**Kick-off: 20-tonne hydraulic bottle jack**

Truck drivers, farmers and small workshops need a hand-pumped bottle jack that lives in a vehicle locker and lifts a loaded axle at the roadside. Our dealers ask for one in the 20-tonne class (196 kN). Plan for 60,000 a year.

**Use**
- It goes under a jacking point 260 mm above the ground, lifts at least 130 mm by pumping, and reaches at least 400 mm in all. At least 50 mm of height must be adjustable by hand, so that nobody pumps through air.
- Its top enters the 50 mm locating cups found under axles.
- One person works it upright on firm ground. At full load the hand force stays under 400 N, and each full stroke lifts at least 0.5 mm.
- Pumping and lowering need nothing that isn't supplied with the jack.
- It must refuse to lift more than 125% of its rating, whoever leans on the lever.
- A full load may sink 5 mm at most in ten minutes.
- It lives with rain, mud and workshop dust.

**Size and mass**
- Standing in the locker, it takes up 170 x 140 mm of floor at most. No loose piece is longer than 350 mm.
- Dry mass with everything supplied: 11 kg at most.

**Rules and money**
- EN 1494 applies.
- Works cost, filled and painted: 23 euros at most.

**Who makes it**
We are a mid-sized maker of lifting and garage equipment. We have painting, CNC turning and milling, presses, robot welding, grinding, heat treatment, sawing, tube bending and assembly. Regular suppliers cover iron and aluminium castings, forgings, cold heading, sintered parts, plastic and rubber moulding, springs, plating, seals, bearings and standard fasteners.

---

## What 20 tonnes asks of the oil and the hand

The rating is 196 kN. An overload valve needs a margin above that, so I set it near 110% and check loaded pieces at 216 kN as well.

Bore, plunger and lever depend on each other. I allow 30% for friction at the hand.

| Choice | Taken | Alternative | Why it loses |
|---|---|---|---|
| Cylinder bore | 56 mm: 196,000 / 2,463 mm² = 79.6 MPa | 50 mm | 99.8 MPa on every pressure seal; 433 N at the hand with the same pump |
| | | 63 mm | 0.47 mm a stroke with the same pump; a 132 mm lift takes 0.41 L of oil |
| Plunger | 11 mm: 0.59 mm a stroke | 10 mm | 0.49 mm a stroke |
| | | 12 mm | 19% more force in every pin |
| Handle | three tubes, 770 mm joined | two of 350 mm | 287 N, or 411 N with friction |
| Body | tank and cylinder welded to the foot | top nut clamping the tank on gaskets | large outside thread and two static seals to pay for |

The plunger carries 196,000 x (11/56)² = 7.56 kN, or 8.3 kN at overload. With 23 mm from fulcrum to plunger and the hand 720 mm out, the hand pushes 7,560 x 23 / 720 = 242 N before friction and about 345 N with it. At the socket's mouth that puts 345 x 677 / 603 mm³ = 387 MPa in the inner tube, so its C45 must be quenched and tempered (490 MPa), not normalised (340 MPa).

## Stacking the height

I take 235 mm closed, which leaves 25 mm to slide the jack in, perhaps on a thin board. The stack is 17 mm of floor, a 20 mm piston, a 187 mm ram and an 11 mm saddle. It gives 132 mm of hydraulic lift and 60 mm of screw, so 427 mm in all.

The guide bush is 39 mm long, because a rising axle can lean on the ram. A 21 mm bush would allow 150 mm of lift, but at full lift it would leave only about 33 mm between the bottom of the piston's land and the top of the bush. The longer one leaves 33 + 18 = 51 mm, about the ram's own diameter. Its thread runs up most of its length, so that the cylinder's thick wall backs it.

The extension screw runs inside the ram. Its tail carries a 30 mm stop washer, wider than the thread's 27.6 mm bore, so the chamber behind the thread must be bored from the foot. That makes the piston a separate piece. The chamber also takes out 1.1 kg (1,046 mm² x 139 mm), which helps with the mass limit.

The saddle is 42 mm across to enter the 50 mm cups.

## A cylinder that can be welded

The cylinder is 76 mm outside. Hoop stress at the bore is 79.6 x (38² + 28²) / (38² - 28²) = 269 MPa, and 296 MPa at overload. Adding the oil pressure gives 383 MPa by the shear criterion. That is too much for ordinary S355 at 355 MPa, so I order it as cold-drawn, stress-relieved tube (E355+SR, 450 MPa), which still welds. The weld softens it again near the foot, so the 383 MPa has still to be checked against the softened steel; if that yields, the foot needs a thicker wall.

Welding shrinks a bore, so it widens from 56 to 56.2 mm toward the foot. Oil carries the load straight to the base, whose sole lies on the ground. It also creeps under the cylinder's foot and lifts it with 79.6 x 1,259 mm² = 100 kN, which the weld must hold.

The reservoir holds 3,635 mm² x 129 mm = 0.47 L below the filler hole, which keeps the fresh oil 3 mm under the spill hole. A full lift takes 0.33 L and leaves about 40 mm of oil over the floor, above the 18 mm that the strainer stands up.

## A plunger that moves straight

With a fixed fulcrum, the plunger pin would swing 23 x (1 - cos 43°) = 6 mm sideways and need a slot. I put the fulcrum on two rocking links instead. The socket tilts 43 degrees and the plunger travels 15.4 mm. At the bottom it meets the base. At the top the socket's tail lands on a spur of each link.

The links lie together inside the socket and are joggled apart below, round the lug. Both pivot pins are alike.

## Valves drilled into the foot

Two 5 mm galleries, suction and delivery, run in from one side and are plugged. Inlet, delivery and release each use a 6 mm ball on a 90 degree seat. The cylinder and the barrel overhang the first two pockets and cage their balls.

The overload ball, 2.5 mm, touches its seat on a 1.77 mm circle. The spring gives about 215 N; 215 / 2.45 mm² = 88 MPa, or 110% of rated pressure. It spills the pump's oil ahead of the delivery ball, so a raised load stays up.

At 132 mm the piston cup begins to uncover a 1 mm spill hole. The guide bush stops the piston 1 mm later.

The handle's free end carries a slotted key for the release screw. Wound right out under load, that screw would shoot out oil and drop the axle. So a 3 mm spring pin, driven down through the valve block into a waist of the screw, stops it after one and a half turns. One turn opens the valve, and the seal stays in the port, behind the pin. The edges of the pin's hole are rounded inside the port, so that they don't cut the seal on its way in; the model leaves them sharp.

## Pieces, materials and processes

At 60,000 a year, forging dies, press tools and cold heading pay for themselves.

| Pieces | Material | Process, and what it asks |
|---|---|---|
| Base | S355 | drop-forged, milled, drilled; 6° draft, straight passages |
| Cylinder | S355, cold-drawn tube | bored, threaded, honed; lead-in for the cup |
| Pump barrel | S355 | turned, reamed; relieved at its weld |
| Reservoir | DC01, 1.5 mm | drawn in four stages; 30 mm dome radius, hole pierced afterwards |
| Carrying loop; passage plugs | S235 | bent rod with one bend radius; cropped wire |
| Ram | 42CrMo4 | turned from tempered tube, ground |
| Extension screw | 42CrMo4 | forged, turned, threaded, milled, hardened; thread run-out |
| Piston, guide bush | ductile iron | turned; fits in one chucking |
| Piston cup | PA6 | injection moulded |
| Plunger | C45 | turned, drilled, hardened, ground |
| Socket halves | 16MnCr5, 2.5 mm | pressed, case-hardened; each half must leave its punch |
| Links | 42CrMo4, 4 mm | blanked, joggled, hardened |
| Pivot pins; rivet | 42CrMo4; 23MnB4 | cold-headed; a shoulder keeps the rivet from clamping the links |
| Release screw | 23MnB4 | extruded, waist turned, thread rolled |
| Overload screw, poppet, release key | C10C | cold-headed |
| Overload spring; cap | spring steel; TPU | coiled; moulded |
| Filler plug | NBR | moulded |
| Handle tubes | C45, S355, S235 | turned or sawn, the C45 one quenched and tempered; walls of 5, 3 and 1.5 mm, as bending falls toward the hand |

Bought: balls, O-rings, the plunger's back-up ring, strainer, snap buttons, stop washer and bolt, the release screw's spring pin, split pins.

## From bare forging to filled jack

1. Weld in the passage plugs, coin the ball seats and drop in the two check balls.
2. Weld on cylinder and barrel, press in the strainer, then weld on reservoir and loop. Clean and paint.
3. Wind the screw into the ram, bolt on its washer from below and press in the sealed piston.
4. Lower the ram in and screw down the guide bush with its wiper.
5. Fit the release valve and drive in its spring pin, then fit the overload stack.
6. Insert the plunger, rivet the links to the socket and pin both joints.
7. Fill with about 0.47 L of ISO VG 22 oil, bleed, plug, set the overload valve under load and cap it.
8. Fit the snap buttons and the key to the handle.

## Check against the brief

| Target | Verdict |
|---|---|
| 196 kN | not shown: only the cylinder wall and the saddle's seat are worked to 216 kN; ram, screw and welds have to follow before the proof load is tested |
| Under 260 mm; lift 130 mm; reach 400 mm; 50 mm by hand | met by the sizes: 235, 132, 427 and 60 mm; suction near full lift to be tested |
| Enters a 50 mm cup | met: 42 mm |
| Hand force under 400 N | 242 N before friction; to be tested |
| 0.5 mm a stroke | 0.59 mm before losses; to be tested |
| Nothing extra needed | met: the handle pumps and turns the release screw |
| At most 125% | set at 110%; to be tested on every jack |
| Sinks 5 mm at most in ten minutes | to be tested |
| Rain, mud, dust | paint, wiper, strainer and valve cap; the bare ram and plunger may need plating; to be tested |
| Floor 170 x 140 mm | met: 149 x 124 mm over pins, loop and release screw |
| Loose pieces 350 mm | met: the longest is 312 mm, with its key |
| 11 kg | met: cylinder 2.9 + base 1.7 + ram 1.5 + handle 1.5 + reservoir 0.7 + screw 0.7 + rest 1.1 = about 10.1 kg by estimate |
| EN 1494 | not shown: load tests, marking and instructions are still to be done |
| 23 euros | not shown: to be costed before release; served by the welded body, pressed socket and headed small parts |

Weak spots, open except for the mass:

- **Mass.** I budgeted 8.8 kg. The thick weldable cylinder, about 3 kg, is the main reason for the overrun.
- **Guidance.** The jack must stand upright under its load. A rising axle can still lean on the ram; whether the 51 mm of guidance at full lift bears a leaning load is to be worked out from the side force, then tested. The long bush costs 18 mm of lift, which leaves 2 mm over the 130 mm asked for.
- **Saddle seat.** With the screw wound home, 196 kN lies on 360 mm², or 545 MPa. It may bed in, so the ram must be tempered to yield above the 600 MPa that 216 kN gives.
- **Top stop.** Pulling the handle up with 150 N against the stop puts an estimated 1.5 kN across the plunger. Acting 27 mm above the barrel's grip, it bends the plunger to about 313 MPa. Normalised C45 (340 MPa) leaves little margin, so the plunger must be quenched and tempered before its skin is hardened.
- **Release screw.** Only its spring pin keeps a hard twist from winding it right out under load. The pin's shear is to be worked out for the hardest twist, then proved on the test stand. It costs one more hole in the valve block.
- **Reservoir.** It has no vent. The ram draws 259 cm³ out of the closed body, so suction near full lift needs a test; if the pump starves, the filler plug must get a breather.

design.py (build123d, millimetres) builds the pieces and their assembly, and ends with product, the parts list, where each made piece names the folder of its shop programs. Its other words: bodies: what moves as one, the first standing still; joins: how the copies of a body hold; joints: a tree, each at 0 in the pose drawn; holds_by: the pair that keeps a setting, or hand, or load; flexible: thin and springy; stops: copies that meet at the end of a range; loops: pins that close a linkage; springs: their two ends; order: each copy with the way it comes from, and how far; show: about six seconds of the product at work; beside: lies by the product; carries: the load of its use; yearly: how many are made in a year; spec: the ratings, loads, sizes and flows of such a product. Part 1 of 2:

FILE: design.py
import math

from build123d import *


LOAD, CLOSED_H, STROKE, SCREW_TRAVEL = 196000, 235, 132, 60
RAM_OUT, RAM_TURN, SCREW_OUT, SOCKET_TILT, RELEASE_TURN = 15.5, -135, 21, 23, 45

BREAK = 0.5  # chamfer of turned and headed edges

# Base
DRAFT = 6
FOOT_LEFT, FOOT_RIGHT, FOOT_HALF, FOOT_LEFT_R, FOOT_RIGHT_R = -59.5, 75, 61.5, 44, 21
FOOT_REAR_RIGHT = 62
RIM_H, RIM_W, WEB_T, EDGE_R, ROOT_R, BLEND_R, SEAT_BLEND_R = 5.5, 5.5, 3.5, 1.5, 2, 2.5, 9
SEAT_D, SEAT_H, BEAD_W, BEAD_H = 114.5, 19.5, 2.2, 2.5
BLOCK_X0, BLOCK_X1, BLOCK_Y, BLOCK_H, BLOCK_R = 17.5, 53, -57, 16, 8
PUMP_X, BOSS_D = 73.5, 27.5
PAD_X, PAD_W, PAD_H = 87.5, 20, 12
LUG_Y, LUG_Z, LUG_T, LUG_R = 22.5, 18.5, 13, 8
TANK_Z, FLOOR_Z, WELD_PLAY = 19, 17, 0.2  # floors of the reservoir, and of cylinder and pump

# Oil passages and valves
RELEASE_X, OVERLOAD_X, VALVE_Z, PORT_D = 27, 42.5, 8, 12
GALLERY_D, GALLERY_Y, GALLERY_Z = 5, 4.5, 6  # suction behind, delivery in front
INTAKE_X, DELIVERY_X = 45, 27.5
BALL_D, POCKET_D, POCKET_Z, THROAT_D = 6, 7, 9.8, 3  # POCKET_Z: tip of the pocket's drill
SEAT_MOUTH = 0.9  # of the ball's diameter: the ball lies mid-way on a countersunk seat of 90 degrees
STRAINER_D, STRAINER_L, STRAINER_WALL, STRAINER_SUNK, MESH_D = 5.5, 22, 0.5, 4, 2.5
VALVE_THREAD, VALVE_PITCH, BLANK_D, RUN_OUT = 10, 1, 9.35, 1.2  # M10x1
RELEASE_Y = dict(port=-41.1, thread=-32, chamber=-25.5, seat=-20.5, end=-13.5)  # where each bore ends
OVERLOAD_Y = dict(port=-43.2, thread=-30, chamber=-10, seat=-10, end=-GALLERY_Y)
RETURN_D, RETURNS = 4, [(RELEASE_X + 4, -31), (OVERLOAD_X, -15)]  # clear of the weld round the cylinder
DRAIN_D, DRAIN_X = 6, 24.5  # from the cylinder to the release valve
ORIFICE_D, SMALL_BALL_D, PLUG_L = 1.2, 2.5, 6
DRILL_POINT, PORT_MOUTH_D = 118, 13.2  # the countersink leads the O-rings in
STEM_D, TANG_T, TANG_L = 11.8, 7, 5.5
STEM_L, STEM_THREAD_L, NOSE_D, NOSE_L = 14, 8.5, 6, 7
STEM_RING_AT, WAIST_D, WAIST_L = 11.4, 7.4, 5
RETAINER_D, RETAINER_WALL, RETAINER_L, RETAINER_AT = 3, 0.6, 14, (RELEASE_X + 5.5, -51.5)  # a spring pin in the waist keeps the release screw in
STEM_RING, STEM_GROOVE_D, STEM_GROOVE_W = (8.5, 2), 8.7, 2.7  # O-rings are bore x cord
ADJUSTER_L, ADJUSTER_THREAD_L, KEY_AF, KEY_DEPTH = 7, 12, 4, 3
POPPET_D, POPPET_T, POPPET_STEM_D, POPPET_STEM_L, POPPET_CHAMFER, DIMPLE = 8, 2.5, 4.4, 6, 1.5, 0.6
SPRING_D, SPRING_WIRE, SPRING_COILS, SPRING_L, SPRING_FREE = 8.5, 1.7, 6, 17.5, 22.3  # 215 N: it opens at 110 % of the rating
CAP_D, CAP_Y = 12.4, -55.5
CAP_L, CAP_WALL, CAP_RIB_D, CAP_RIB_W = 3.5, 1.2, 12.7, 0.8
RELEASE_OPEN, RELEASE_STOP, POPPET_LIFT = 360, 540, 1

# Cylinder, reservoir and loop
NECK_D, NECK_Z, MOUTH_D = 65, 212, 60.5
BORE, CYLINDER_D, SHOULDER_Z, SHOULDER_L = 56, 76, 198.5, 4
CYLINDER_FOOT_D, BEVEL_L = 69, 8  # the foot is bevelled for its weld
BELL, BELL_Z, WELD_RELIEF, BARREL_RELIEF_L = 0.2, 50, 0.4, 16  # bores are wider where welds shrink them
SPILL_D, SPILL_LAND, VENT_D, OVERRUN = 1, 3, 2.5, 1  # the cup's lip uncovers the spill hole at full stroke, OVERRUN before the stop
LEAD_IN, CUP_LEAD_D, CUP_LEAD_L = 2, 57.5, 3
TANK_D, TANK_T, DOME_Z, DOME_R, COLLAR_Z, COLLAR_R = 105, 1.5, 176.5, 30, 208, 2
FILLER_D, FILLER_Z = 8, 152
BUNG_HEAD_D, BUNG_HEAD_T, BUNG_D, BUNG_BEAD_D, BUNG_L = 14, 2.5, 9, 10.5, 7
LOOP_D, LOOP_OUT, LOOP_Z, LOOP_SPAN, LOOP_SLOPE, LOOP_R, LOOP_ANGLE = 7, 81.5, 113.5, 91, 11, 10.5, 226
LOOP_FOOT_D, LOOP_FOOT_T = 10, 2.5  # upset feet give the form of the weld beads

# Ram, piston and guide bush
RAM_D, RAM_RIM_BORE, RAM_RIM_H, RAM_CHAMFER = 50, 43, 1.5, 1
RAM_RECESS_D, RAM_RECESS, NUT_L, CHAMBER_D, RAM_SEAT_D, RAM_SEAT_L = 32.8, 12, 36, 36.5, 37, 14
PISTON_D, PISTON_H, HEEL_D, HEEL_H, SPIGOT_L, TIGHT = 55.9, 20, 48.5, 1.5, 12, 0.04
PISTON_RING, PISTON_GROOVE_D, PISTON_GROOVE_W = (45, 4), 46.6, 5.6  # it spreads the cup, and keeps it on
CUP_BORE, CUP_BACK_D, CUP_LIP_D, CUP_ROOM_D, CUP_H, CUP_T = 48.6, 55.8, 56.4, 53.2, 6.3, 1.5  # the lip as it is free
SPIGOT_RING, SPIGOT_GROOVE_D, SPIGOT_GROOVE_W, SPIGOT_GROOVE_Z = (33, 2), 33.7, 2.7, 22
BUSH_D, BUSH_PITCH, BUSH_L, BUSH_THREAD_L, BUSH_RELIEF_L, BUSH_PLAY = 60, 1.5, 39, 30.5, 3, 0.1  # M60x1.5
BUSH_CHAMFER, SPANNER_W, SPANNER_DEPTH = 0.75, 4, 2
WIPER_RING, WIPER_GROOVE_D, WIPER_GROOVE_W, WIPER_Z = (50, 2.5), 54.1, 3.1, 34

# Extension screw, with a stub form of the thread Tr32x6; its head is the saddle
SCREW_D, PITCH, THREAD_DEPTH, THREAD_TIP, THREAD_ANGLE, CREST_PLAY = 32, 6, 2.5, 2.4, 30, 0.3
THREAD_END, THREAD_RUN_OUT = -6.5, 2.4  # the groove is at full depth up to THREAD_END, and runs out behind
TAIL_CHAMFER, UNDER_HEAD_R = 2, 0.8
BOLT_D, BOLT_PITCH, BOLT_L, BOLT_AF, BOLT_HEAD, BOLT_HOLE_L = 10, 1.5, 16, 16, 6.4, 24  # ISO 4017
WASHER_D, WASHER_BORE, WASHER_T = 30, 10.5, 2.5  # ISO 7093
SADDLE_D, SADDLE_SEAT_D, SADDLE_H, SADDLE_R = 42, 40, 11, 2.5
TOOTH_PITCH, TOOTH_H, TOOTH_ANGLE, GROOVES = 6, 1.2, 120, 6

# Pump and linkage
PUMP_BORE, PLUNGER_D, BARREL_D, BARREL_Z, BARREL_MOUTH_D = 11, 10.96, 19, 70, 14
EYE_H, PLUNGER_RING, PLUNGER_GROOVE_D, PLUNGER_GROOVE_W, PLUNGER_GROOVE_Z = 7, (7.5, 2), 7.7, 4.2, 18
BACKUP_T, SCARF_ANGLE, SCARF_GAP = 1.5, 22, 0.05
SOCKET_BORE, SOCKET_T, SOCKET_AXIS, SOCKET_FRONT, SOCKET_REAR = 21, 2.5, 20, -20, 30
SOCKET_R = 4  # the tightest bend of the sheet
CHEEK_H, CHEEK_WIDE, CHEEK_NARROW, CHEEK_BENDS, ARM = 8.5, 6, 4.3, (-16, -5.5, 8, 15), 23
LINK_L, LINK_W, LINK_T, LINK_PLAY, JOGGLE, JOGGLE_Z, JOGGLE_ANGLE, JOGGLE_R = 61, 14, 4, 0.1, 6, 11, 22, 8
PIN_D, PIN_L, PIN_HEAD_D, PIN_HEAD_T, PIN_GRIP, PIN_HOLE = 7, 26, 10.5, 2, 22.5, 7.3
COTTER_D = 2  # ISO 1234
RIVET_D, RIVET_HEAD_D, RIVET_HOLE = 8, 11.5, 8.3
RIVET_TAIL_D, RIVET_TAIL_HOLE, RIVET_SET_D, RIVET_SET_T = 6.5, 6.6, 9.5, 1.5  # a shoulder keeps the cheeks off the links
TILT_MAX, STOP_Z, STOP_R, STOP_PAINT = 43, 4, 1, 0.08  # at the top of the stroke the socket's tail lands on a spur of each link
TAIL_BENDS, TAIL_END, TAIL_TIP_H, TAIL_ROOT_H, SPUR_L, SPUR_FOOT = (31.5, 36), 38, 3, 11, 15.5, 15

# Handle: outside, wall, and where each tube's near end lies
HANDLE_L, HANDLE_ANGLE, JOINT_L, JOINT_PLAY = 295, 54, 45, 0.5
INNER_D, INNER_WALL, TIP_D, TAPER_L = 25, 5, 20.5, 30  # thick tube with turned ends, not swaged
OUTER_D, MIDDLE_WALL, GRIP_WALL = 29, 3, 1.5
HANDLE_AT = [(-157.5, -42.5), (-187.5, -12.5), (-216.5, 24)]
BUTTON_D, BUTTON_TOP, BUTTON_AT, BUTTON_HOLE, CATCH_HOLE = 6, 17, 20, 6.3, 6.5  # a snap button locks each joint
LEAF_W, LEAF_T, LEAF_L, LEAF_R = 8, 0.5, 40, 2
# The release key on the handle's free end is slim and loose on the tang, so it works at 10 to 20 degrees to the floor
GRIP_L, KEY_D, KEY_OUT, KEY_SUNK, KEY_HEAD_T, KEY_SLOT_W, KEY_SLOT_L = 270, 13.5, 42, 2, 4, 8.8, 4

# Sizes that follow
BUSH_Z = FLOOR_Z + PISTON_H + STROKE + OVERRUN
CUP_Z = HEEL_H + PISTON_GROOVE_W + CUP_T - CUP_H
SPILL_Z = FLOOR_Z + STROKE + CUP_Z + SPILL_D / 2
VENT_Z = BUSH_Z - VENT_D
RAM_L = CLOSED_H - SADDLE_H - PISTON_H - FLOOR_Z
SCREW_L = RAM_RECESS + NUT_L + SCREW_TRAVEL
CORE_D = SCREW_D - 2 * THREAD_DEPTH
NUT_D = CORE_D + 2 * CREST_PLAY
PLUNGER_L = LUG_Z + LINK_L - FLOOR_Z
INNER_BORE, MIDDLE_BORE = INNER_D - 2 * INNER_WALL, OUTER_D - 2 * MIDDLE_WALL
BUTTON, CATCH = (BUTTON_HOLE, HANDLE_L - BUTTON_AT), (CATCH_HOLE, JOINT_L - BUTTON_AT)
KEY_HEAD_D = OUTER_D - 2 * GRIP_WALL - 2 * WELD_PLAY
RIVET_GRIP = 2 * (CHEEK_NARROW + SOCKET_T)
CHECKS = [(DELIVERY_X, -GALLERY_Y), (PUMP_X, GALLERY_Y)]
BAR = round(10 * LOAD / (math.pi * BORE**2 / 4))
PLUNGER_FORCE = round(LOAD * (PUMP_BORE / BORE) ** 2)
UP = (Align.CENTER, Align.CENTER, Align.MIN)
DOWN = (Align.CENTER, Align.CENTER, Align.MAX)


def sin(degrees):
    return math.sin(math.radians(degrees))


def cos(degrees):
    return math.cos(math.radians(degrees))


def tan(degrees):
    return math.tan(math.radians(degrees))


def point_length(d):
    """Length of a drill's point."""
    return d / 2 / tan(DRILL_POINT / 2)


def seat_depth(ball):
    """How far the tip of a ball's countersunk seat lies beyond the tip of the drill before it."""
    return SEAT_MOUTH * ball / 2 - point_length(SEAT_MOUTH * ball)


def seated(ball):
    """From the tip of that drill to the centre of the ball on its seat."""
    return ball / 2 / sin(45) - seat_depth(ball)


def link_lean(tilt):
    return math.degrees(math.asin((LUG_Y - ARM * cos(tilt)) / LINK_L))


def rims(part, z, d=None):
    """The edges at height z; with d, only the circle of that diameter."""
    edges = part.edges().filter_by(lambda e: abs(e.bounding_box().min.Z - z) + abs(e.bounding_box().max.Z - z) < 0.01)
    return edges.filter_by(GeomType.CIRCLE).filter_by(lambda e: abs(2 * e.radius - d) < 0.01) if d else edges


def drilled(d, depth):
    """The room that a twist drill leaves below z = 0; depth is to its tip."""
    with BuildPart() as hole:
        with BuildSketch(Plane.XZ):
            Polygon((0, 0), (0, -depth), (d / 2, point_length(d) - depth), (d / 2, 0), align=None)
        revolve()
    return hole.part


def ring(outer, inner, height):
    """A plain ring that stands on z = 0: a tube, a washer, or the room of a groove."""
    with BuildPart() as part:
        Cylinder(outer / 2, height, align=UP)
        Hole(inner / 2)
    return part.part


def thread_groove(root_r, way, z, turns, run_out=0):
    """Turns of a trapezoidal groove from height z downward; way is 1 if it opens outward. Above z it may run out."""
    high = THREAD_DEPTH + CREST_PLAY
    mouth = THREAD_TIP / 2 + high * tan(THREAD_ANGLE / 2)

    def groove(length, rise):
        with BuildPart() as turn:
            with BuildLine() as path:
                Helix(PITCH, length, root_r, cone_angle=math.degrees(math.atan(rise / length)))
            with BuildSketch(Plane.XZ):
                Polygon(*[(root_r, -THREAD_TIP / 2), (root_r + way * high, -mouth), (root_r + way * high, mouth), (root_r, THREAD_TIP / 2)][::way], align=None)
            sweep(path=path.line, is_frenet=True)
        return turn.part

    turn = groove(PITCH, 0)
    return [Pos(0, 0, z - (k + 1) * PITCH) * turn for k in range(turns)] + ([Pos(0, 0, z) * groove(run_out, high)] if run_out else [])


def base_holes():
    """Each drilling of the base: start, direction, diameter, depth to the tip, and depth of its thread."""
    down, back, left, short = (0, 0, -1), (0, 1, 0), (-1, 0, 0), 3
    holes = [((PAD_X, y, GALLERY_Z), left, GALLERY_D, PAD_X - x + GALLERY_D / 2, 0) for x, y in ((DELIVERY_X, -GALLERY_Y), (INTAKE_X, GALLERY_Y))]
    holes += [((x, y, FLOOR_Z), down, POCKET_D, FLOOR_Z - POCKET_Z, 0) for x, y in CHECKS]
    holes.append(((PUMP_X, -GALLERY_Y, FLOOR_Z), down, THROAT_D, FLOOR_Z - GALLERY_Z, 0))  # pump outlet
    holes.append(((INTAKE_X, GALLERY_Y, TANK_Z), down, STRAINER_D, STRAINER_SUNK + short, 0))
    holes.append(((INTAKE_X, GALLERY_Y, TANK_Z), down, RETURN_D, TANK_Z - GALLERY_Z, 0))  # intake
    holes.append(((DRAIN_X, RELEASE_Y["end"], FLOOR_Z), down, DRAIN_D, FLOOR_Z - GALLERY_Z + 1, 0))
    holes += [((x, y, TANK_Z), down, RETURN_D, TANK_Z - GALLERY_Z, 0) for x, y in RETURNS]
    for x, y in ((RELEASE_X, RELEASE_Y), (OVERLOAD_X, OVERLOAD_Y)):
        holes.append(((x, BLOCK_Y, VALVE_Z), back, PORT_D, y["port"] - BLOCK_Y + point_length(PORT_D), 0))
        holes.append(((x, y["port"], VALVE_Z), back, VALVE_THREAD - VALVE_PITCH, y["chamber"] - y["port"], y["thread"] - y["port"]))
        if y["seat"] > y["chamber"]:  # a pocket that guides the ball
            holes.append(((x, y["chamber"] - short, VALVE_Z), back, POCKET_D, y["seat"] - y["chamber"] + short, 0))
    holes.append(((*RETAINER_AT, TANK_Z), down, RETAINER_D, 2 * TANK_Z, 0))  # right through, so that the pin can be driven out
    return holes + [((PUMP_X + LUG_T / 2, LUG_Y, LUG_Z), left, PIN_HOLE, LUG_T + short, 0)]


def valve_seats():
    """Each ball seat: the plane of its mouth, facing along the throat; the mouth's diameter, the throat's, and its depth to the tip."""
    seats = [((x, y, POCKET_Z), (0, 0, -1), BALL_D, THROAT_D, POCKET_Z - GALLERY_Z) for x, y in CHECKS]
    seats += [((x, y["seat"], VALVE_Z), (0, 1, 0), ball, throat, y["end"] - y["seat"])
              for x, y, ball, throat in ((RELEASE_X, RELEASE_Y, BALL_D, THROAT_D), (OVERLOAD_X, OVERLOAD_Y, SMALL_BALL_D, ORIFICE_D))]
    return [(Plane(tip, z_dir=along).offset(-point_length(SEAT_MOUTH * ball)), SEAT_MOUTH * ball, throat, depth + point_length(SEAT_MOUTH * ball)) for tip, along, ball, throat, depth in seats]


def port_mouths():
    """Where the two ports meet the drafted face of the valve block, facing into it."""
    return [Plane((x, BLOCK_Y + VALVE_Z * tan(DRAFT), VALVE_Z), z_dir=(0, cos(DRAFT), -sin(DRAFT))) for x in (RELEASE_X, OVERLOAD_X)]


def drafted(plan, height, radius=0):
    """A plan raised with forging draft, its top edge rounded."""
    with BuildPart() as part:
        extrude(plan, height, taper=DRAFT)
        if radius:
            fillet(part.faces().sort_by(Axis.Z)[-1].edges(), radius)
    return part.part


def blend(body, other, radius):
    """Two bodies joined, with a fillet in the corner between them."""
    with BuildPart() as part:
        add(body)
        add(other)
        fillet(part.edges(Select.NEW).filter_by(lambda e: e.center().Z > 1), radius)
    return part.part


def make_base_forging():
    with BuildSketch() as foot:
        Polygon((FOOT_LEFT, -FOOT_HALF), (FOOT_RIGHT, -FOOT_HALF), (FOOT_RIGHT, 0), (FOOT_REAR_RIGHT, 0), (FOOT_REAR_RIGHT, FOOT_HALF), (FOOT_LEFT, FOOT_HALF), align=None)
        fillet(foot.vertices().group_by(Axis.X)[0], FOOT_LEFT_R)
        fillet(foot.vertices().filter_by(lambda v: v.X > 0 and abs(v.Y) > 1), FOOT_RIGHT_R)
    with BuildSketch() as seat:  # with the pump boss on its web
        Circle(SEAT_D / 2)
        with Locations((PUMP_X - BOSS_D / 2, 0)):
            SlotCenterToCenter(BOSS_D, BOSS_D)
        fillet(seat.vertices().filter_by(lambda v: abs(v.Y) > 1 and v.X < SEAT_D / 2), SEAT_BLEND_R)
    with BuildSketch() as block, Locations((BLOCK_X0, BLOCK_Y)):
        Rectangle(BLOCK_X1 - BLOCK_X0, -BLOCK_Y, align=Align.MIN)
    with BuildSketch() as pad, Locations((PAD_X, 0)):  # for the plugs of the two galleries
        RectangleRounded(PAD_W, PAD_W, 2 * EDGE_R, align=(Align.MAX, Align.CENTER))
    with BuildSketch() as lug, Locations((PUMP_X, LUG_Y - 1)):
        Rectangle(LUG_T, 2 * (LUG_R + LUG_Z * tan(DRAFT) + 1))
    with BuildSketch() as notched:
        add(foot.sketch)
        with Locations(((BLOCK_X0 + BLOCK_X1) / 2, BLOCK_Y + 0.3)):  # notch before the valves
            RectangleRounded(BLOCK_X1 - BLOCK_X0 + 2 * EDGE_R, RIM_W * 2, EDGE_R, align=(Align.CENTER, Align.MAX), mode=Mode.SUBTRACT)
    with BuildPart() as valve_block:
        add(drafted(block.sketch, BLOCK_H))
        fillet(rims(valve_block, BLOCK_H).filter_by(Axis.Y), BLOCK_R)
        fillet(valve_block.faces().sort_by(Axis.Y)[0].edges().filter_by(lambda e: e.center().Z > 1), EDGE_R)
    with BuildPart() as link_lug:
        add(drafted(lug.sketch, LUG_Z + LUG_R))
        fillet(rims(link_lug, LUG_Z + LUG_R).filter_by(Axis.X), LUG_R)
        fillet(link_lug.edges().filter_by(lambda e: e.center().Z > 1 and abs(e.center().X - PUMP_X) > 1), EDGE_R)
    with BuildPart() as plate:
        add(drafted(foot.sketch, RIM_H, ROOT_R))
        with BuildSketch(Plane.XY.offset(RIM_H)):  # dish inside the rim
            offset(foot.sketch, -RIM_W, kind=Kind.INTERSECTION)
        extrude(amount=WEB_T - RIM_H, taper=50, mode=Mode.SUBTRACT)
    body = drafted(seat.sketch, SEAT_H, EDGE_R)
    for boss in (valve_block.part, drafted(pad.sketch, PAD_H, EDGE_R), link_lug.part):
        body = blend(body, boss, BLEND_R)
    with BuildPart() as forging:
        Box(3 * PAD_X, 3 * PAD_X, WEB_T, align=UP)
        add(body)
        fillet(forging.edges(Select.NEW).filter_by(lambda e: e.center().Z > 1), ROOT_R)
        add(plate.part)
        add(drafted(notched.sketch, RIM_H + 1), mode=Mode.INTERSECT)
        add(body)
        for x, d in ((0, TANK_D), (PUMP_X, BARREL_D)):  # forged collars give the form of the weld beads
            with BuildSketch(Plane.XY.offset(SEAT_H - 1), mode=Mode.PRIVATE) as collar, Locations((x, 0)):
                Circle(d / 2 + BEAD_W)
            add(drafted(collar.sketch, BEAD_H + 1, EDGE_R))
    return forging.part

def make_base():
    with BuildPart() as base:
        add(make_base_forging())
        for x, d, z in ((0, TANK_D, TANK_Z), (0, CYLINDER_FOOT_D, FLOOR_Z), (PUMP_X, BARREL_D, FLOOR_Z)):
            with Locations((x, 0, z)):
                Cylinder((d + WELD_PLAY) / 2, SEAT_H + BEAD_H - z, align=UP, mode=Mode.SUBTRACT)
        add([Plane(at, z_dir=-Vector(along)) * drilled(d, depth) for at, along, d, depth, _ in base_holes()], mode=Mode.SUBTRACT)
        with Locations(in_port(RELEASE_X, RELEASE_Y["thread"]), in_port(OVERLOAD_X, OVERLOAD_Y["thread"])):
            Cylinder(VALVE_THREAD / 2, ADJUSTER_THREAD_L + 2 * RUN_OUT, align=UP, mode=Mode.SUBTRACT)
        with Locations(*port_mouths()):
            Cone(PORT_MOUTH_D / 2, 0, PORT_MOUTH_D / 2, align=UP, mode=Mode.SUBTRACT)
        for plane, mouth, throat, depth in valve_seats():
            add(plane.reverse() * drilled(throat, depth), mode=Mode.SUBTRACT)
            with Locations(plane):
                Cone(mouth / 2, 0, mouth / 2, align=UP, mode=Mode.SUBTRACT)
    return base.part


def make_strainer():
    with BuildPart() as strainer:
        Cylinder((STRAINER_D + TIGHT) / 2, STRAINER_L, align=UP)
        Cylinder(STRAINER_D / 2 - STRAINER_WALL, STRAINER_L - STRAINER_WALL, align=UP, mode=Mode.SUBTRACT)
        with Locations(*[Plane((0, 0, STRAINER_L - k * (MESH_D + 0.5)), z_dir=(k % 2, 1 - k % 2, 0)) for k in (1, 2, 3, 4)]):
            Hole(MESH_D / 2)
    return strainer.part

def make_cylinder():
    with BuildPart() as cylinder:
        with BuildSketch(Plane.XZ):
            Polygon(((BORE + BELL) / 2, FLOOR_Z), (CYLINDER_FOOT_D / 2, FLOOR_Z), (CYLINDER_FOOT_D / 2, TANK_Z), (CYLINDER_D / 2, TANK_Z + BEVEL_L),
                    (CYLINDER_D / 2, SHOULDER_Z), (NECK_D / 2, SHOULDER_Z + SHOULDER_L), (NECK_D / 2, NECK_Z), (MOUTH_D / 2, NECK_Z),
                    (MOUTH_D / 2, BUSH_Z), (CUP_LEAD_D / 2, BUSH_Z), (BORE / 2, BUSH_Z - CUP_LEAD_L), (BORE / 2, BELL_Z), align=None)
            with Locations((BUSH_D / 2, BUSH_Z + BUSH_RELIEF_L)):  # the bush's thread, in the thick wall below the neck's weld
                Rectangle(BUSH_PITCH, BUSH_THREAD_L - BUSH_RELIEF_L, align=Align.MIN)
        revolve()
        chamfer(rims(cylinder, NECK_Z), BREAK)
        with Locations(Plane((0, -CYLINDER_D / 2, SPILL_Z), z_dir=(0, -1, 0))):  # its jet points away from the filler plug
            add(drilled(VENT_D, (CYLINDER_D - BORE) / 2 - SPILL_LAND), mode=Mode.SUBTRACT)
            Hole(SPILL_D / 2, CYLINDER_D / 4)
        with Locations(Plane((0, -CYLINDER_D / 2, VENT_Z), z_dir=(0, -1, 0))):
            Hole(VENT_D / 2, CYLINDER_D / 4)
    return cylinder.part


def tank_form(inset, bottom, top):
    """The solid inside the reservoir's outer face, less inset."""
    neck = (NECK_D + WELD_PLAY) / 2 + TANK_T - inset
    with BuildPart() as form:
        with BuildSketch(Plane.XZ) as half:
            with Locations((TANK_D / 2 - DOME_R, DOME_Z)):
                Circle(DOME_R - inset)
            with Locations((0, bottom)):
                Rectangle(TANK_D / 2 - inset, DOME_Z - bottom, align=Align.MIN)
                Rectangle(neck, top - bottom, align=Align.MIN)
            split(bisect_by=Plane.YZ)
            fillet(half.vertices().filter_by(lambda v: abs(v.X - neck) < 0.01 and v.Y < top - 0.01), COLLAR_R + inset)
        revolve()
    return form.part


def make_reservoir():
    with BuildPart() as tank:
        add(tank_form(0, TANK_Z, COLLAR_Z))
        add(tank_form(TANK_T, TANK_Z, COLLAR_Z), mode=Mode.SUBTRACT)
        with Locations(Plane((0, TANK_D / 2, FILLER_Z), z_dir=(0, 1, 0))):
            Hole(FILLER_D / 2, 2 * TANK_T)
    return tank.part


def loop_corners():
    root = TANK_D / 2 + LOOP_FOOT_D / 2 * sin(LOOP_SLOPE)
    rise = LOOP_SPAN / 2 - (LOOP_OUT - root) * tan(LOOP_SLOPE)
    return [(root, -LOOP_SPAN / 2), (LOOP_OUT, -rise), (LOOP_OUT, rise), (root, LOOP_SPAN / 2)]


def make_loop():
    with BuildPart() as loop:
        with BuildLine(Plane.XZ) as path:
            FilletPolyline(*loop_corners(), radius=LOOP_R)
        with BuildSketch(Plane(path.line @ 0, z_dir=path.line % 0)):
            Circle(LOOP_D / 2)
        sweep(path=path.line)
        with Locations(Plane(path.line @ 0, z_dir=path.line % 0), Plane(path.line @ 1, z_dir=-(path.line % 1))):
            Cylinder(LOOP_FOOT_D / 2, LOOP_FOOT_T, align=UP)
    return loop.part


def make_filler_plug():
    with BuildPart() as plug:
        with BuildSketch(Plane.XZ):
            Polygon((0, BUNG_HEAD_T), (0, -BUNG_L), (FILLER_D / 2 - 1, -BUNG_L), (BUNG_BEAD_D / 2, -TANK_T - 1), (BUNG_D / 2, -TANK_T - 0.2),
                    (BUNG_D / 2, 0), (BUNG_HEAD_D / 2, 0), (BUNG_HEAD_D / 2, BUNG_HEAD_T), align=None)
        revolve()
        fillet(rims(plug, BUNG_HEAD_T), EDGE_R * 0.75)
    return plug.part


def make_ram():
    """The saddle's seat, inside its rim, is z = 0."""
    with BuildPart() as ram:
        Cylinder(RAM_D / 2, RAM_L, align=DOWN)
        CounterBoreHole(NUT_D / 2, RAM_RECESS_D / 2, RAM_RECESS)
        with Locations(Plane((0, 0, -RAM_L), z_dir=(0, 0, -1))):
            CounterBoreHole(CHAMBER_D / 2, RAM_SEAT_D / 2, RAM_SEAT_L, RAM_L - RAM_RECESS - NUT_L)
        add(ring(RAM_D, RAM_RIM_BORE, RAM_RIM_H))
        chamfer(rims(ram, RAM_RIM_H, RAM_D), RAM_CHAMFER)
        chamfer(rims(ram, -RAM_L) + rims(ram, 0, RAM_RECESS_D), BREAK)
        for turn in thread_groove(SCREW_D / 2 + CREST_PLAY, -1, THREAD_END + PITCH / 2, math.ceil(NUT_L / PITCH) + 2):
            add(turn, mode=Mode.SUBTRACT)
    return ram.part


def make_piston():
    with BuildPart() as piston:
        Cylinder(HEEL_D / 2, PISTON_H, align=UP)
        with Locations((0, 0, PISTON_H)):
            Cylinder(PISTON_D / 2, PISTON_H - CUP_Z - CUP_H, align=DOWN)
            Cylinder((RAM_SEAT_D + TIGHT) / 2, SPIGOT_L, align=UP)
        chamfer(rims(piston, 0) + rims(piston, PISTON_H, PISTON_D) + rims(piston, PISTON_H + SPIGOT_L), BREAK)
        with Locations((0, 0, HEEL_H)):
            add(ring(BORE, PISTON_GROOVE_D, PISTON_GROOVE_W), mode=Mode.SUBTRACT)
        with Locations((0, 0, SPIGOT_GROOVE_Z)):
            add(ring(BORE, SPIGOT_GROOVE_D, SPIGOT_GROOVE_W), mode=Mode.SUBTRACT)
    return piston.part


def make_cup():
    """An endless nylon cup: it bridges the piston's play and the spill hole, so no rubber meets the bore. Its lip ends at z = 0."""
    with BuildPart() as cup:
        with BuildSketch(Plane.XZ) as half:
            Polygon((CUP_LIP_D / 2 - CUP_T, 0), (CUP_LIP_D / 2, 0), (CUP_BACK_D / 2, CUP_H), (CUP_BORE / 2, CUP_H),
                    (CUP_BORE / 2, CUP_H - CUP_T), (CUP_ROOM_D / 2, CUP_H - CUP_T), align=None)
            fillet(half.vertices().sort_by_distance((CUP_ROOM_D / 2, CUP_H - CUP_T))[0], CUP_T / 2)
        revolve()
    return cup.part


def make_bush():
    with BuildPart() as bush:
        add(ring(BUSH_D, RAM_D + BUSH_PLAY, BUSH_L))
        chamfer(rims(bush, 0, RAM_D + BUSH_PLAY) + rims(bush, BUSH_L, RAM_D + BUSH_PLAY), BREAK)
        chamfer(rims(bush, 0, BUSH_D), BUSH_CHAMFER)
        with Locations((0, 0, WIPER_Z)):
            Cylinder(WIPER_GROOVE_D / 2, WIPER_GROOVE_W, mode=Mode.SUBTRACT)
        with Locations((0, 0, BUSH_L)):  # slots for a tube spanner
            Box(2 * BUSH_D, SPANNER_W, SPANNER_DEPTH, align=DOWN, mode=Mode.SUBTRACT)
    return bush.part


def saddle_section():
    with BuildSketch() as half:
        with BuildLine():
            rim = ThreePointArc((SADDLE_SEAT_D / 2, 0), (SADDLE_D / 2, SADDLE_H / 2), (SADDLE_SEAT_D / 2, SADDLE_H))
            Polyline(rim @ 1, (0, SADDLE_H), (0, 0), rim @ 0)
        make_face()
        fillet(half.vertices().sort_by_distance(rim @ 1)[0], SADDLE_R)
    return half.sketch


def make_screw():
    """The saddle's underside is z = 0."""
    with BuildPart() as screw:
        with BuildSketch(Plane.XZ):
            add(saddle_section())
            Rectangle(SCREW_D / 2, SCREW_L, align=(Align.MIN, Align.MAX))
        revolve()
        fillet(rims(screw, 0, SCREW_D), UNDER_HEAD_R)
        chamfer(rims(screw, -SCREW_L), TAIL_CHAMFER)
        for plane in (Plane.XZ, Plane.YZ):  # crossed grooves leave the teeth
            with BuildSketch(plane):
                with Locations((0, SADDLE_H - TOOTH_H)), GridLocations(TOOTH_PITCH, 0, GROOVES, 1):
                    Polygon((0, 0), (TOOTH_H * tan(TOOTH_ANGLE / 2), TOOTH_H), (-TOOTH_H * tan(TOOTH_ANGLE / 2), TOOTH_H), align=None)
            extrude(amount=SADDLE_D, both=True, mode=Mode.SUBTRACT)
        for turn in thread_groove(CORE_D / 2, 1, THREAD_END, math.ceil(SCREW_L / PITCH), THREAD_RUN_OUT):
            add(turn, mode=Mode.SUBTRACT)
        with Locations(Plane((0, 0, -SCREW_L), z_dir=(0, 0, -1))):
            add(drilled(BOLT_D - BOLT_PITCH, BOLT_HOLE_L), mode=Mode.SUBTRACT)
            Cylinder(BOLT_D / 2, BOLT_L + 1, align=DOWN, mode=Mode.SUBTRACT)
    return screw.part


def make_barrel():
    with BuildPart() as barrel:
        add(ring(BARREL_D, PUMP_BORE, BARREL_Z - FLOOR_Z))
        Cylinder((PUMP_BORE + WELD_RELIEF) / 2, BARREL_RELIEF_L, align=UP, mode=Mode.SUBTRACT)
        with Locations((0, 0, BARREL_Z - FLOOR_Z)):
            CounterBoreHole(PUMP_BORE / 2, BARREL_MOUTH_D / 2, LEAD_IN)
        chamfer(rims(barrel, BARREL_Z - FLOOR_Z, BARREL_D) + rims(barrel, BARREL_Z - FLOOR_Z - LEAD_IN, PUMP_BORE), BREAK)
    return barrel.part


def make_plunger():
    with BuildPart() as plunger:
        Cylinder(PLUNGER_D / 2, PLUNGER_L + EYE_H, align=UP)
        chamfer(plunger.edges().filter_by(GeomType.CIRCLE), BREAK)
        with Locations((0, 0, PLUNGER_GROOVE_Z)):
            add(ring(PUMP_BORE, PLUNGER_GROOVE_D, PLUNGER_GROOVE_W), mode=Mode.SUBTRACT)
        with Locations(Plane((0, 0, PLUNGER_L), z_dir=(1, 0, 0))):
            Hole(PIN_HOLE / 2)
    return plunger.part


def socket_form(skin, past=0):
    """The room inside the socket's right half, grown by skin; the plunger pin is the x axis."""
    front, rear, bottom = SOCKET_FRONT - past, TAIL_END + past, -CHEEK_H - past
    widths = (0, 0, CHEEK_WIDE, CHEEK_WIDE, CHEEK_NARROW, CHEEK_NARROW, 0, 0)
    with BuildSketch() as plan:
        Polygon(*zip(widths, (front, *CHEEK_BENDS, *TAIL_BENDS, rear)), (-SOCKET_T, rear), (-SOCKET_T, front), align=None)
        fillet(plan.vertices().filter_by(lambda v: front + 1 < v.Y < rear - 1), 2.4 * SOCKET_T)
        if skin:
            offset(amount=skin, kind=Kind.INTERSECTION)
    with BuildPart() as form:
        with Locations((0, 0, bottom)):
            add(extrude(plan.sketch, SOCKET_AXIS - bottom, mode=Mode.PRIVATE))
        with Locations(Plane((0, front - skin, SOCKET_AXIS), x_dir=(-1, 0, 0), z_dir=(0, 1, 0))):
            Cylinder(SOCKET_BORE / 2 + skin, rear - front + 2 * skin, align=UP)
        crease = form.edges(Select.NEW).filter_by(lambda e: e.center().X > -0.1 and e.center().Z < SOCKET_AXIS and front - skin + 0.1 < e.center().Y < rear + skin - 0.1)
        fillet(crease, SOCKET_R + SOCKET_T - skin)
    return form.part


def socket_half(rivet_hole):
    # Two pressed halves, welded at nose, crown and tail, in place of one wrapped pressing, which would lock on its punch
    top = SOCKET_AXIS + SOCKET_BORE
    with BuildPart() as half:
        with BuildSketch(Plane.YZ) as side:
            Polygon((SOCKET_FRONT, -CHEEK_H), (SOCKET_REAR, -CHEEK_H), (SOCKET_REAR, STOP_Z), (TAIL_END, STOP_Z), (TAIL_END, STOP_Z + TAIL_TIP_H),
                    (SOCKET_REAR, STOP_Z + TAIL_ROOT_H), (SOCKET_REAR, top), (SOCKET_FRONT, top), align=None)
            fillet(side.vertices().sort_by_distance((SOCKET_REAR, -CHEEK_H))[0], SOCKET_REAR - ARM)
            fillet(side.vertices().sort_by_distance((SOCKET_FRONT, -CHEEK_H))[0], EDGE_R)
            fillet(side.vertices().filter_by(lambda v: 0 < v.Y < SOCKET_AXIS), STOP_R)
            Circle(PIN_HOLE / 2, mode=Mode.SUBTRACT)
            with Locations((ARM, 0)):
                Circle(rivet_hole / 2, mode=Mode.SUBTRACT)
        extrude(amount=SOCKET_BORE)
        add(socket_form(SOCKET_T, 4), mode=Mode.INTERSECT)
        add(socket_form(0, 4), mode=Mode.SUBTRACT)
    return half.part


def make_socket_right():
    return socket_half(RIVET_HOLE)


def make_socket_left():
    return mirror(socket_half(RIVET_TAIL_HOLE), Plane.YZ)


def spur_corners():
    """Foot, tip and root of the spur on a link's rear edge; from tip to root it lies flat on the socket's tail."""
    angle, edge, face = TILT_MAX + link_lean(TILT_MAX), LINK_W / 2, STOP_Z - STOP_PAINT
    root = (edge - face * sin(angle)) / cos(angle)
    return [(edge, LINK_L - SPUR_FOOT), *[(out * cos(angle) + face * sin(angle), LINK_L + face * cos(angle) - out * sin(angle)) for out in (SPUR_L, root)]]


def make_link():
    """Its lower eye lies on the x axis, and its upper end against x = 0."""
    top = JOGGLE_Z + JOGGLE / tan(JOGGLE_ANGLE)
    with BuildPart() as link:
        with BuildSketch(Plane.XZ):
            with BuildLine():
                FilletPolyline(*[(x + LINK_T / 2, z) for x, z in ((JOGGLE, -LINK_W), (JOGGLE, JOGGLE_Z), (0, top), (0, LINK_L + LINK_W))], radius=JOGGLE_R + LINK_T / 2)
            trace(line_width=LINK_T)
        extrude(amount=LINK_W, both=True)
        with BuildSketch(Plane.YZ) as side:
            with Locations((0, LINK_L / 2)):
                SlotCenterToCenter(LINK_L, LINK_W, rotation=90)
            Polygon(*spur_corners(), (0, LINK_L - LINK_W / 2), align=None)
            fillet([side.vertices().sort_by_distance(corner)[0] for corner in spur_corners()], STOP_R)
            Circle(PIN_HOLE / 2, mode=Mode.SUBTRACT)
            with Locations((0, LINK_L)):
                Circle(RIVET_HOLE / 2, mode=Mode.SUBTRACT)
        extrude(amount=JOGGLE + LINK_T, mode=Mode.INTERSECT)
    return link.part


def make_inner_link():
    return mirror(make_link(), Plane.YZ)


def make_pin():
    with BuildPart() as pin:
        Cylinder(PIN_HEAD_D / 2, PIN_HEAD_T, align=UP)
        Cylinder(PIN_D / 2, PIN_L, align=DOWN)
        chamfer(rims(pin, PIN_HEAD_T) + rims(pin, -PIN_L), BREAK)
        with Locations(Plane((0, 0, -PIN_GRIP), z_dir=(1, 0, 0))):
            Hole(COTTER_D / 2)
    return pin.part


def rivet_profile(*tail):
    """Radius and z, from the tail, past the shoulder, to the head."""
    r, head, seat = RIVET_D / 2, RIVET_HEAD_D / 2, RIVET_GRIP / 2
    return [*tail, (RIVET_TAIL_D / 2, -CHEEK_NARROW), (r, -CHEEK_NARROW), (r, seat), (head, seat), (head, seat + PIN_HEAD_T - BREAK), (head - BREAK, seat + PIN_HEAD_T), (0, seat + PIN_HEAD_T)]


def make_rivet():
    seat = -RIVET_GRIP / 2
    with BuildPart() as rivet:
        with BuildSketch(Plane.XZ):
            Polygon(*rivet_profile((0, seat - RIVET_SET_T), (RIVET_SET_D / 2, seat - RIVET_SET_T), (RIVET_SET_D / 2, seat), (RIVET_TAIL_D / 2, seat)), align=None)
        revolve()
        chamfer(rims(rivet, seat - RIVET_SET_T), BREAK)
    return rivet.part


def make_split_pin():
    """It runs along x through a pin whose axis is z, with its legs opened."""
    wire = 0.45 * COTTER_D
    with BuildPart() as cotter:
        with Locations((-wire / 2, 0, 0)):
            Cylinder(wire, PIN_D + wire, rotation=(0, 90, 0))
        with Locations((PIN_D / 2 + 1.7 * wire, 0, 0)):
            Torus(1.5 * wire, 0.6 * wire)
        with Locations((-(PIN_D + wire) / 2, 0, 0)):
            Box(wire, PIN_D + COTTER_D, 2 * wire)
    return cotter.part


def valve_stem(length, thread_l, ring_at):
    """A sealed stem below z = 0; ring_at is the depth of its O-ring."""
    with BuildPart() as stem:
        Cylinder(STEM_D / 2, length, align=DOWN)
        Cylinder(BLANK_D / 2, length + RUN_OUT, align=DOWN)
        with Locations((0, 0, -length - RUN_OUT)):
            Cylinder(VALVE_THREAD / 2, thread_l - RUN_OUT, align=DOWN)
        with Locations((0, 0, -ring_at - STEM_GROOVE_W / 2)):
            add(ring(PORT_D, STEM_GROOVE_D, STEM_GROOVE_W), mode=Mode.SUBTRACT)
    return stem.part


def make_release_screw():
    with BuildPart() as screw:
        with BuildSketch():
            Circle(STEM_D / 2)
            Rectangle(STEM_D, TANG_T, mode=Mode.INTERSECT)
        extrude(amount=TANG_L)
        add(valve_stem(STEM_L, STEM_THREAD_L, STEM_RING_AT))
        Cylinder(NOSE_D / 2, STEM_L + STEM_THREAD_L + NOSE_L, align=DOWN)
        with Locations((0, 0, STEM_Y - RETAINER_AT[1] - (RETAINER_D + TIGHT) / 2 - VALVE_PITCH * RELEASE_STOP / 360)):  # the waist's inner end meets the pin
            add(ring(PORT_D, WAIST_D, WAIST_L), mode=Mode.SUBTRACT)
    return screw.part


def make_overload_screw():
    with BuildPart() as screw:
        add(valve_stem(ADJUSTER_L, ADJUSTER_THREAD_L, ADJUSTER_L / 2))
        with BuildSketch():
            RegularPolygon(KEY_AF / 2, 6, major_radius=False)
        extrude(amount=-KEY_DEPTH, mode=Mode.SUBTRACT)
    return screw.part

def make_poppet():
    """Its spring seat is z = 0; a dimple in its face centres the ball."""
    with BuildPart() as poppet:
        Cylinder(POPPET_D / 2, POPPET_T, align=DOWN)
        Cylinder(POPPET_STEM_D / 2, POPPET_STEM_L, align=UP)
        chamfer(rims(poppet, -POPPET_T), POPPET_CHAMFER)
        chamfer(rims(poppet, POPPET_STEM_L), BREAK)
        with Locations((0, 0, -POPPET_T)):
            Cone(DIMPLE * tan(DRILL_POINT / 2), 0, DIMPLE, align=UP, mode=Mode.SUBTRACT)
    return poppet.part


def make_cap():
    with BuildPart() as cap:
        Cylinder(CAP_D / 2, CAP_L, align=DOWN)
        with Locations((0, 0, -CAP_L)):
            Cylinder(CAP_RIB_D / 2, CAP_RIB_W, align=UP)
        with Locations((0, 0, -CAP_WALL)):
            Cylinder(CAP_D / 2 - CAP_WALL, CAP_L, align=DOWN, mode=Mode.SUBTRACT)
        fillet(rims(cap, 0), CAP_WALL / 2)
    return cap.part


def make_passage_plug():
    with BuildPart() as plug:
        Cylinder(GALLERY_D / 2, PLUG_L, align=DOWN)
    return plug.part


def handle_profile(d, next_wall, tip=None):
    """Radius and length along the outside of a tube whose far end plugs into the next, of that wall."""
    spigot = (OUTER_D - 2 * next_wall - JOINT_PLAY) / 2
    near = [(tip / 2, 0), (tip / 2, JOINT_L), (d / 2, JOINT_L + TAPER_L)] if tip else [(d / 2, 0)]
    return near + [(d / 2, HANDLE_L - JOINT_L - LEAD_IN), (spigot, HANDLE_L - JOINT_L), (spigot, HANDLE_L - LEAD_IN), (spigot - BREAK, HANDLE_L)]


def handle_tube(outside, bore, *holes):
    """holes: diameter and place of each, in the wall toward -y."""
    with BuildPart() as tube:
        with BuildSketch(Plane.XZ):
            Polygon(*outside, (bore / 2, outside[-1][1]), (bore / 2, 0), align=None)
        revolve()
        for d, z in holes:
            with Locations(Plane((0, -OUTER_D / 2, z), z_dir=(0, -1, 0))):
                Hole(d / 2, OUTER_D / 2)
    return tube.part


def make_inner_tube():
    return handle_tube(handle_profile(INNER_D, MIDDLE_WALL, TIP_D), INNER_BORE, BUTTON)


def make_middle_tube():
    return handle_tube(handle_profile(OUTER_D, GRIP_WALL), MIDDLE_BORE, BUTTON, CATCH)


def make_grip_tube():
    return handle_tube([(OUTER_D / 2, 0), (OUTER_D / 2, GRIP_L)], OUTER_D - 2 * GRIP_WALL, CATCH)

def make_snap_button(bore):
    """A hairpin leaf, as fitted in a tube along z; its button points to -y at z = 0."""
    seat, flat = math.sqrt(bore**2 - LEAF_W**2) / 2, BUTTON_D / 2 + 2
    leg = [(seat - LEAF_T / 2, flat), (seat - LEAF_T / 2, -flat), (LEAF_R + LEAF_T, flat - LEAF_L)]
    with BuildPart() as button:
        with BuildSketch(Plane.YZ):
            with BuildLine():
                FilletPolyline(*leg, *[(-y, z) for y, z in leg[::-1]], radius=LEAF_R)
            trace(line_width=LEAF_T)
        extrude(amount=LEAF_W / 2, both=True)
        with Locations(Plane.XZ.offset(seat)):
            Cylinder(BUTTON_D / 2, BUTTON_TOP - seat, align=UP)
        fillet(button.faces().sort_by(Axis.Y)[0].edges(), 0.45 * BUTTON_D)
    return button.part


def make_release_key():
    """Its slotted end is z = 0."""
    with BuildPart() as key:
        Cylinder(KEY_D / 2, KEY_OUT + KEY_SUNK, align=DOWN)
        chamfer(rims(key, 0), BREAK)
        with Locations((0, 0, -KEY_OUT - KEY_SUNK)):
            Cylinder(KEY_HEAD_D / 2, KEY_HEAD_T, align=DOWN)
        Box(KEY_HEAD_D, KEY_SLOT_W, KEY_SLOT_L, align=DOWN, mode=Mode.SUBTRACT)
    return key.part


def make_ball(d):
    with BuildPart() as ball:
        Sphere(d / 2)
    return ball.part


def make_o_ring(bore, cord):
    with BuildPart() as o_ring:
        Torus((bore + cord) / 2, cord / 2)
    return o_ring.part


def make_backup_ring():
    with BuildPart() as backup_ring:
        add(ring(PUMP_BORE, PLUNGER_GROOVE_D, BACKUP_T))
        with Locations(Location((0, 0, BACKUP_T / 2), (SCARF_ANGLE, 0, 0))):  # a scarf cut, which the oil presses shut
            Box(PUMP_BORE, PUMP_BORE / 2, SCARF_GAP, align=(Align.MIN, Align.CENTER, Align.CENTER), mode=Mode.SUBTRACT)
    return backup_ring.part


def make_spring():
    return ring(SPRING_D, SPRING_D - 2 * SPRING_WIRE, SPRING_L)


def make_retaining_pin():
    return ring(RETAINER_D + TIGHT, RETAINER_D - 2 * RETAINER_WALL, RETAINER_L)


def make_stop_washer():
    return ring(WASHER_D, WASHER_BORE, WASHER_T)


def make_bolt():
    with BuildPart() as bolt:
        with BuildSketch():
            RegularPolygon(BOLT_AF / 2, 6, major_radius=False)
        extrude(amount=BOLT_HEAD)
        Cylinder(BOLT_D / 2, BOLT_L, align=DOWN)
    return bolt.part


# Places
RIVET_Y = ARM * cos(SOCKET_TILT)
LINK_LEAN = link_lean(SOCKET_TILT)
RIVET_Z = LUG_Z + LINK_L * cos(LINK_LEAN)
PIN_Z = RIVET_Z + ARM * sin(SOCKET_TILT)
PISTON_Z = FLOOR_Z + RAM_OUT
RAM_Z = PISTON_Z + PISTON_H + RAM_L
SADDLE_Z = RAM_Z + SCREW_OUT
CHECK_Z = POCKET_Z + seated(BALL_D)
RELEASE_BALL_Y = RELEASE_Y["seat"] - seated(BALL_D)
STEM_Y = RELEASE_BALL_Y - BALL_D / 2 - NOSE_L - STEM_THREAD_L - STEM_L
SMALL_BALL_Y = OVERLOAD_Y["seat"] - seated(SMALL_BALL_D)
POPPET_Y = SMALL_BALL_Y - SMALL_BALL_D / 2 / sin(DRILL_POINT / 2) + DIMPLE - POPPET_T
ADJUSTER_Y = POPPET_Y - SPRING_L - ADJUSTER_THREAD_L - ADJUSTER_L


def in_port(x, y):
    return Location((x, y, VALVE_Z), (90, 0, 0))


def across(x, y, z):
    return Location((x, y, z), (0, 90, 0))


def on_floor(k, d):
    return Plane((*HANDLE_AT[k], d / 2), x_dir=(0, 0, 1), z_dir=(cos(HANDLE_ANGLE), sin(HANDLE_ANGLE), 0)).location


if __name__ == "__main__":
    socket_at = Location((PUMP_X, 0, PIN_Z), (-SOCKET_TILT, 0, 0))
    links_at = Location((PUMP_X, LUG_Y, LUG_Z), (LINK_LEAN, 0, 0))
    plunger_at = Pos(PUMP_X, 0, PIN_Z - PLUNGER_L)
    pins_at = [across(PUMP_X + PIN_GRIP - COTTER_D / 2 - side, y, z) for side, y, z in ((CHEEK_WIDE + SOCKET_T, 0, PIN_Z), (LINK_PLAY + JOGGLE + LINK_T, LUG_Y, LUG_Z))]
    pin, cotter, ball = make_pin(), make_split_pin(), make_ball(BALL_D)
    stem_ring, passage_plug = make_o_ring(*STEM_RING), make_passage_plug()
    assembly = Compound(children=[
        Location() * make_base(),  # Base-1
        *[across(PAD_X - 1, y, GALLERY_Z) * passage_plug for y in (-GALLERY_Y, GALLERY_Y)],  # Passage plug
        Location() * make_cylinder(),  # Cylinder-1
        Pos(INTAKE_X, GALLERY_Y, TANK_Z - STRAINER_SUNK) * make_strainer(),  # Strainer-1
        Location() * make_reservoir(),  # Reservoir-1
        Location((0, 0, LOOP_Z), (0, 0, LOOP_ANGLE)) * make_loop(),  # Carrying loop-1
        Location((0, TANK_D / 2, FILLER_Z), (-90, 0, 0)) * make_filler_plug(),  # Filler plug-1
        Pos(0, 0, BUSH_Z) * make_bush(),  # Guide bush-1
        Pos(0, 0, BUSH_Z + WIPER_Z) * make_o_ring(*WIPER_RING),  # Wiper O-ring-1
        Location((0, 0, RAM_Z), (0, 0, RAM_TURN)) * make_ram(),  # Ram-1
        Pos(0, 0, PISTON_Z) * make_piston(),  # Piston-1
        Pos(0, 0, PISTON_Z + CUP_Z) * make_cup(),  # Piston cup-1
        Pos(0, 0, PISTON_Z + HEEL_H + PISTON_GROOVE_W - PISTON_RING[1] / 2) * make_o_ring(*PISTON_RING),  # Piston O-ring-1
        Pos(0, 0, PISTON_Z + SPIGOT_GROOVE_Z + SPIGOT_GROOVE_W / 2) * make_o_ring(*SPIGOT_RING),  # Spigot O-ring-1
        Location((0, 0, SADDLE_Z), (0, 0, RAM_TURN + 360 * SCREW_OUT / PITCH)) * make_screw(),  # Extension screw-1
        Pos(0, 0, SADDLE_Z - SCREW_L - WASHER_T) * make_stop_washer(),  # Stop washer-1
        Location((0, 0, SADDLE_Z - SCREW_L - WASHER_T), (180, 0, 0)) * make_bolt(),  # Stop bolt-1
        Pos(PUMP_X, 0, FLOOR_Z) * make_barrel(),  # Pump barrel-1
        plunger_at * make_plunger(),  # Plunger-1
        plunger_at * Pos(0, 0, PLUNGER_GROOVE_Z + (PLUNGER_GROOVE_W - BACKUP_T) / 2) * make_o_ring(*PLUNGER_RING),  # Plunger O-ring-1
        plunger_at * Pos(0, 0, PLUNGER_GROOVE_Z + PLUNGER_GROOVE_W - BACKUP_T) * make_backup_ring(),  # Plunger back-up ring-1
        socket_at * make_socket_right(),  # Socket right-1
        socket_at * make_socket_left(),  # Socket left-1
        links_at * Pos(LINK_PLAY, 0, 0) * make_link(),  # Link-1
        links_at * Pos(-LINK_PLAY, 0, 0) * make_inner_link(),  # Inner link-1
        across(PUMP_X, RIVET_Y, RIVET_Z) * make_rivet(),  # Rivet-1
        *[at * pin for at in pins_at],  # Pivot pin
        *[at * Location((0, 0, -PIN_GRIP), (0, 0, 180)) * cotter for at in pins_at],  # Split pin
        Pos(PUMP_X, GALLERY_Y, CHECK_Z) * ball,  # Valve ball-1
        Pos(DELIVERY_X, -GALLERY_Y, CHECK_Z) * ball,  # Valve ball-2
        in_port(RELEASE_X, RELEASE_BALL_Y) * ball,  # Valve ball-3
        in_port(RELEASE_X, STEM_Y) * Rot(0, 0, -RELEASE_TURN) * make_release_screw(),  # Release screw-1
        in_port(RELEASE_X, STEM_Y + STEM_RING_AT) * stem_ring,  # Stem O-ring-1
        Pos(*RETAINER_AT, (BLOCK_H - RETAINER_L) / 2) * make_retaining_pin(),  # Retaining pin-1
        in_port(OVERLOAD_X, SMALL_BALL_Y) * make_ball(SMALL_BALL_D),  # Overload ball-1
        in_port(OVERLOAD_X, POPPET_Y) * make_poppet(),  # Poppet-1
        in_port(OVERLOAD_X, POPPET_Y) * make_spring(),  # Overload spring-1
        in_port(OVERLOAD_X, ADJUSTER_Y) * make_overload_screw(),  # Overload screw-1
        in_port(OVERLOAD_X, ADJUSTER_Y + ADJUSTER_L / 2) * stem_ring,  # Stem O-ring-2
        in_port(OVERLOAD_X, CAP_Y) * make_cap(),  # Overload cap-1
        on_floor(0, INNER_D) * make_inner_tube(),  # Handle inner tube-1
        on_floor(0, INNER_D) * Pos(0, 0, HANDLE_L - BUTTON_AT) * make_snap_button(INNER_BORE),  # Inner snap button-1
        on_floor(1, OUTER_D) * make_middle_tube(),  # Handle middle tube-1
        on_floor(1, OUTER_D) * Pos(0, 0, HANDLE_L - BUTTON_AT) * make_snap_button(MIDDLE_BORE),  # Middle snap button-1
        on_floor(2, OUTER_D) * make_grip_tube(),  # Handle grip tube-1
        on_floor(2, OUTER_D) * Pos(0, 0, GRIP_L + KEY_OUT) * make_release_key(),  # Release key-1
    ])


def made(folder, material, finish, **more):
    return dict(folder=folder, material=material, finish=finish, **more)


def o_ring(bore, cord):
    return {"bought": f"ORING {bore}x{cord}", "material": "rubber NBR"}


def snap_button(bore):
    return {"bought": f"tube snap button {BUTTON_D} mm, single, long, for a bore of {bore}", "material": "spring steel", "finish": "zinc steel", "flexible": True}
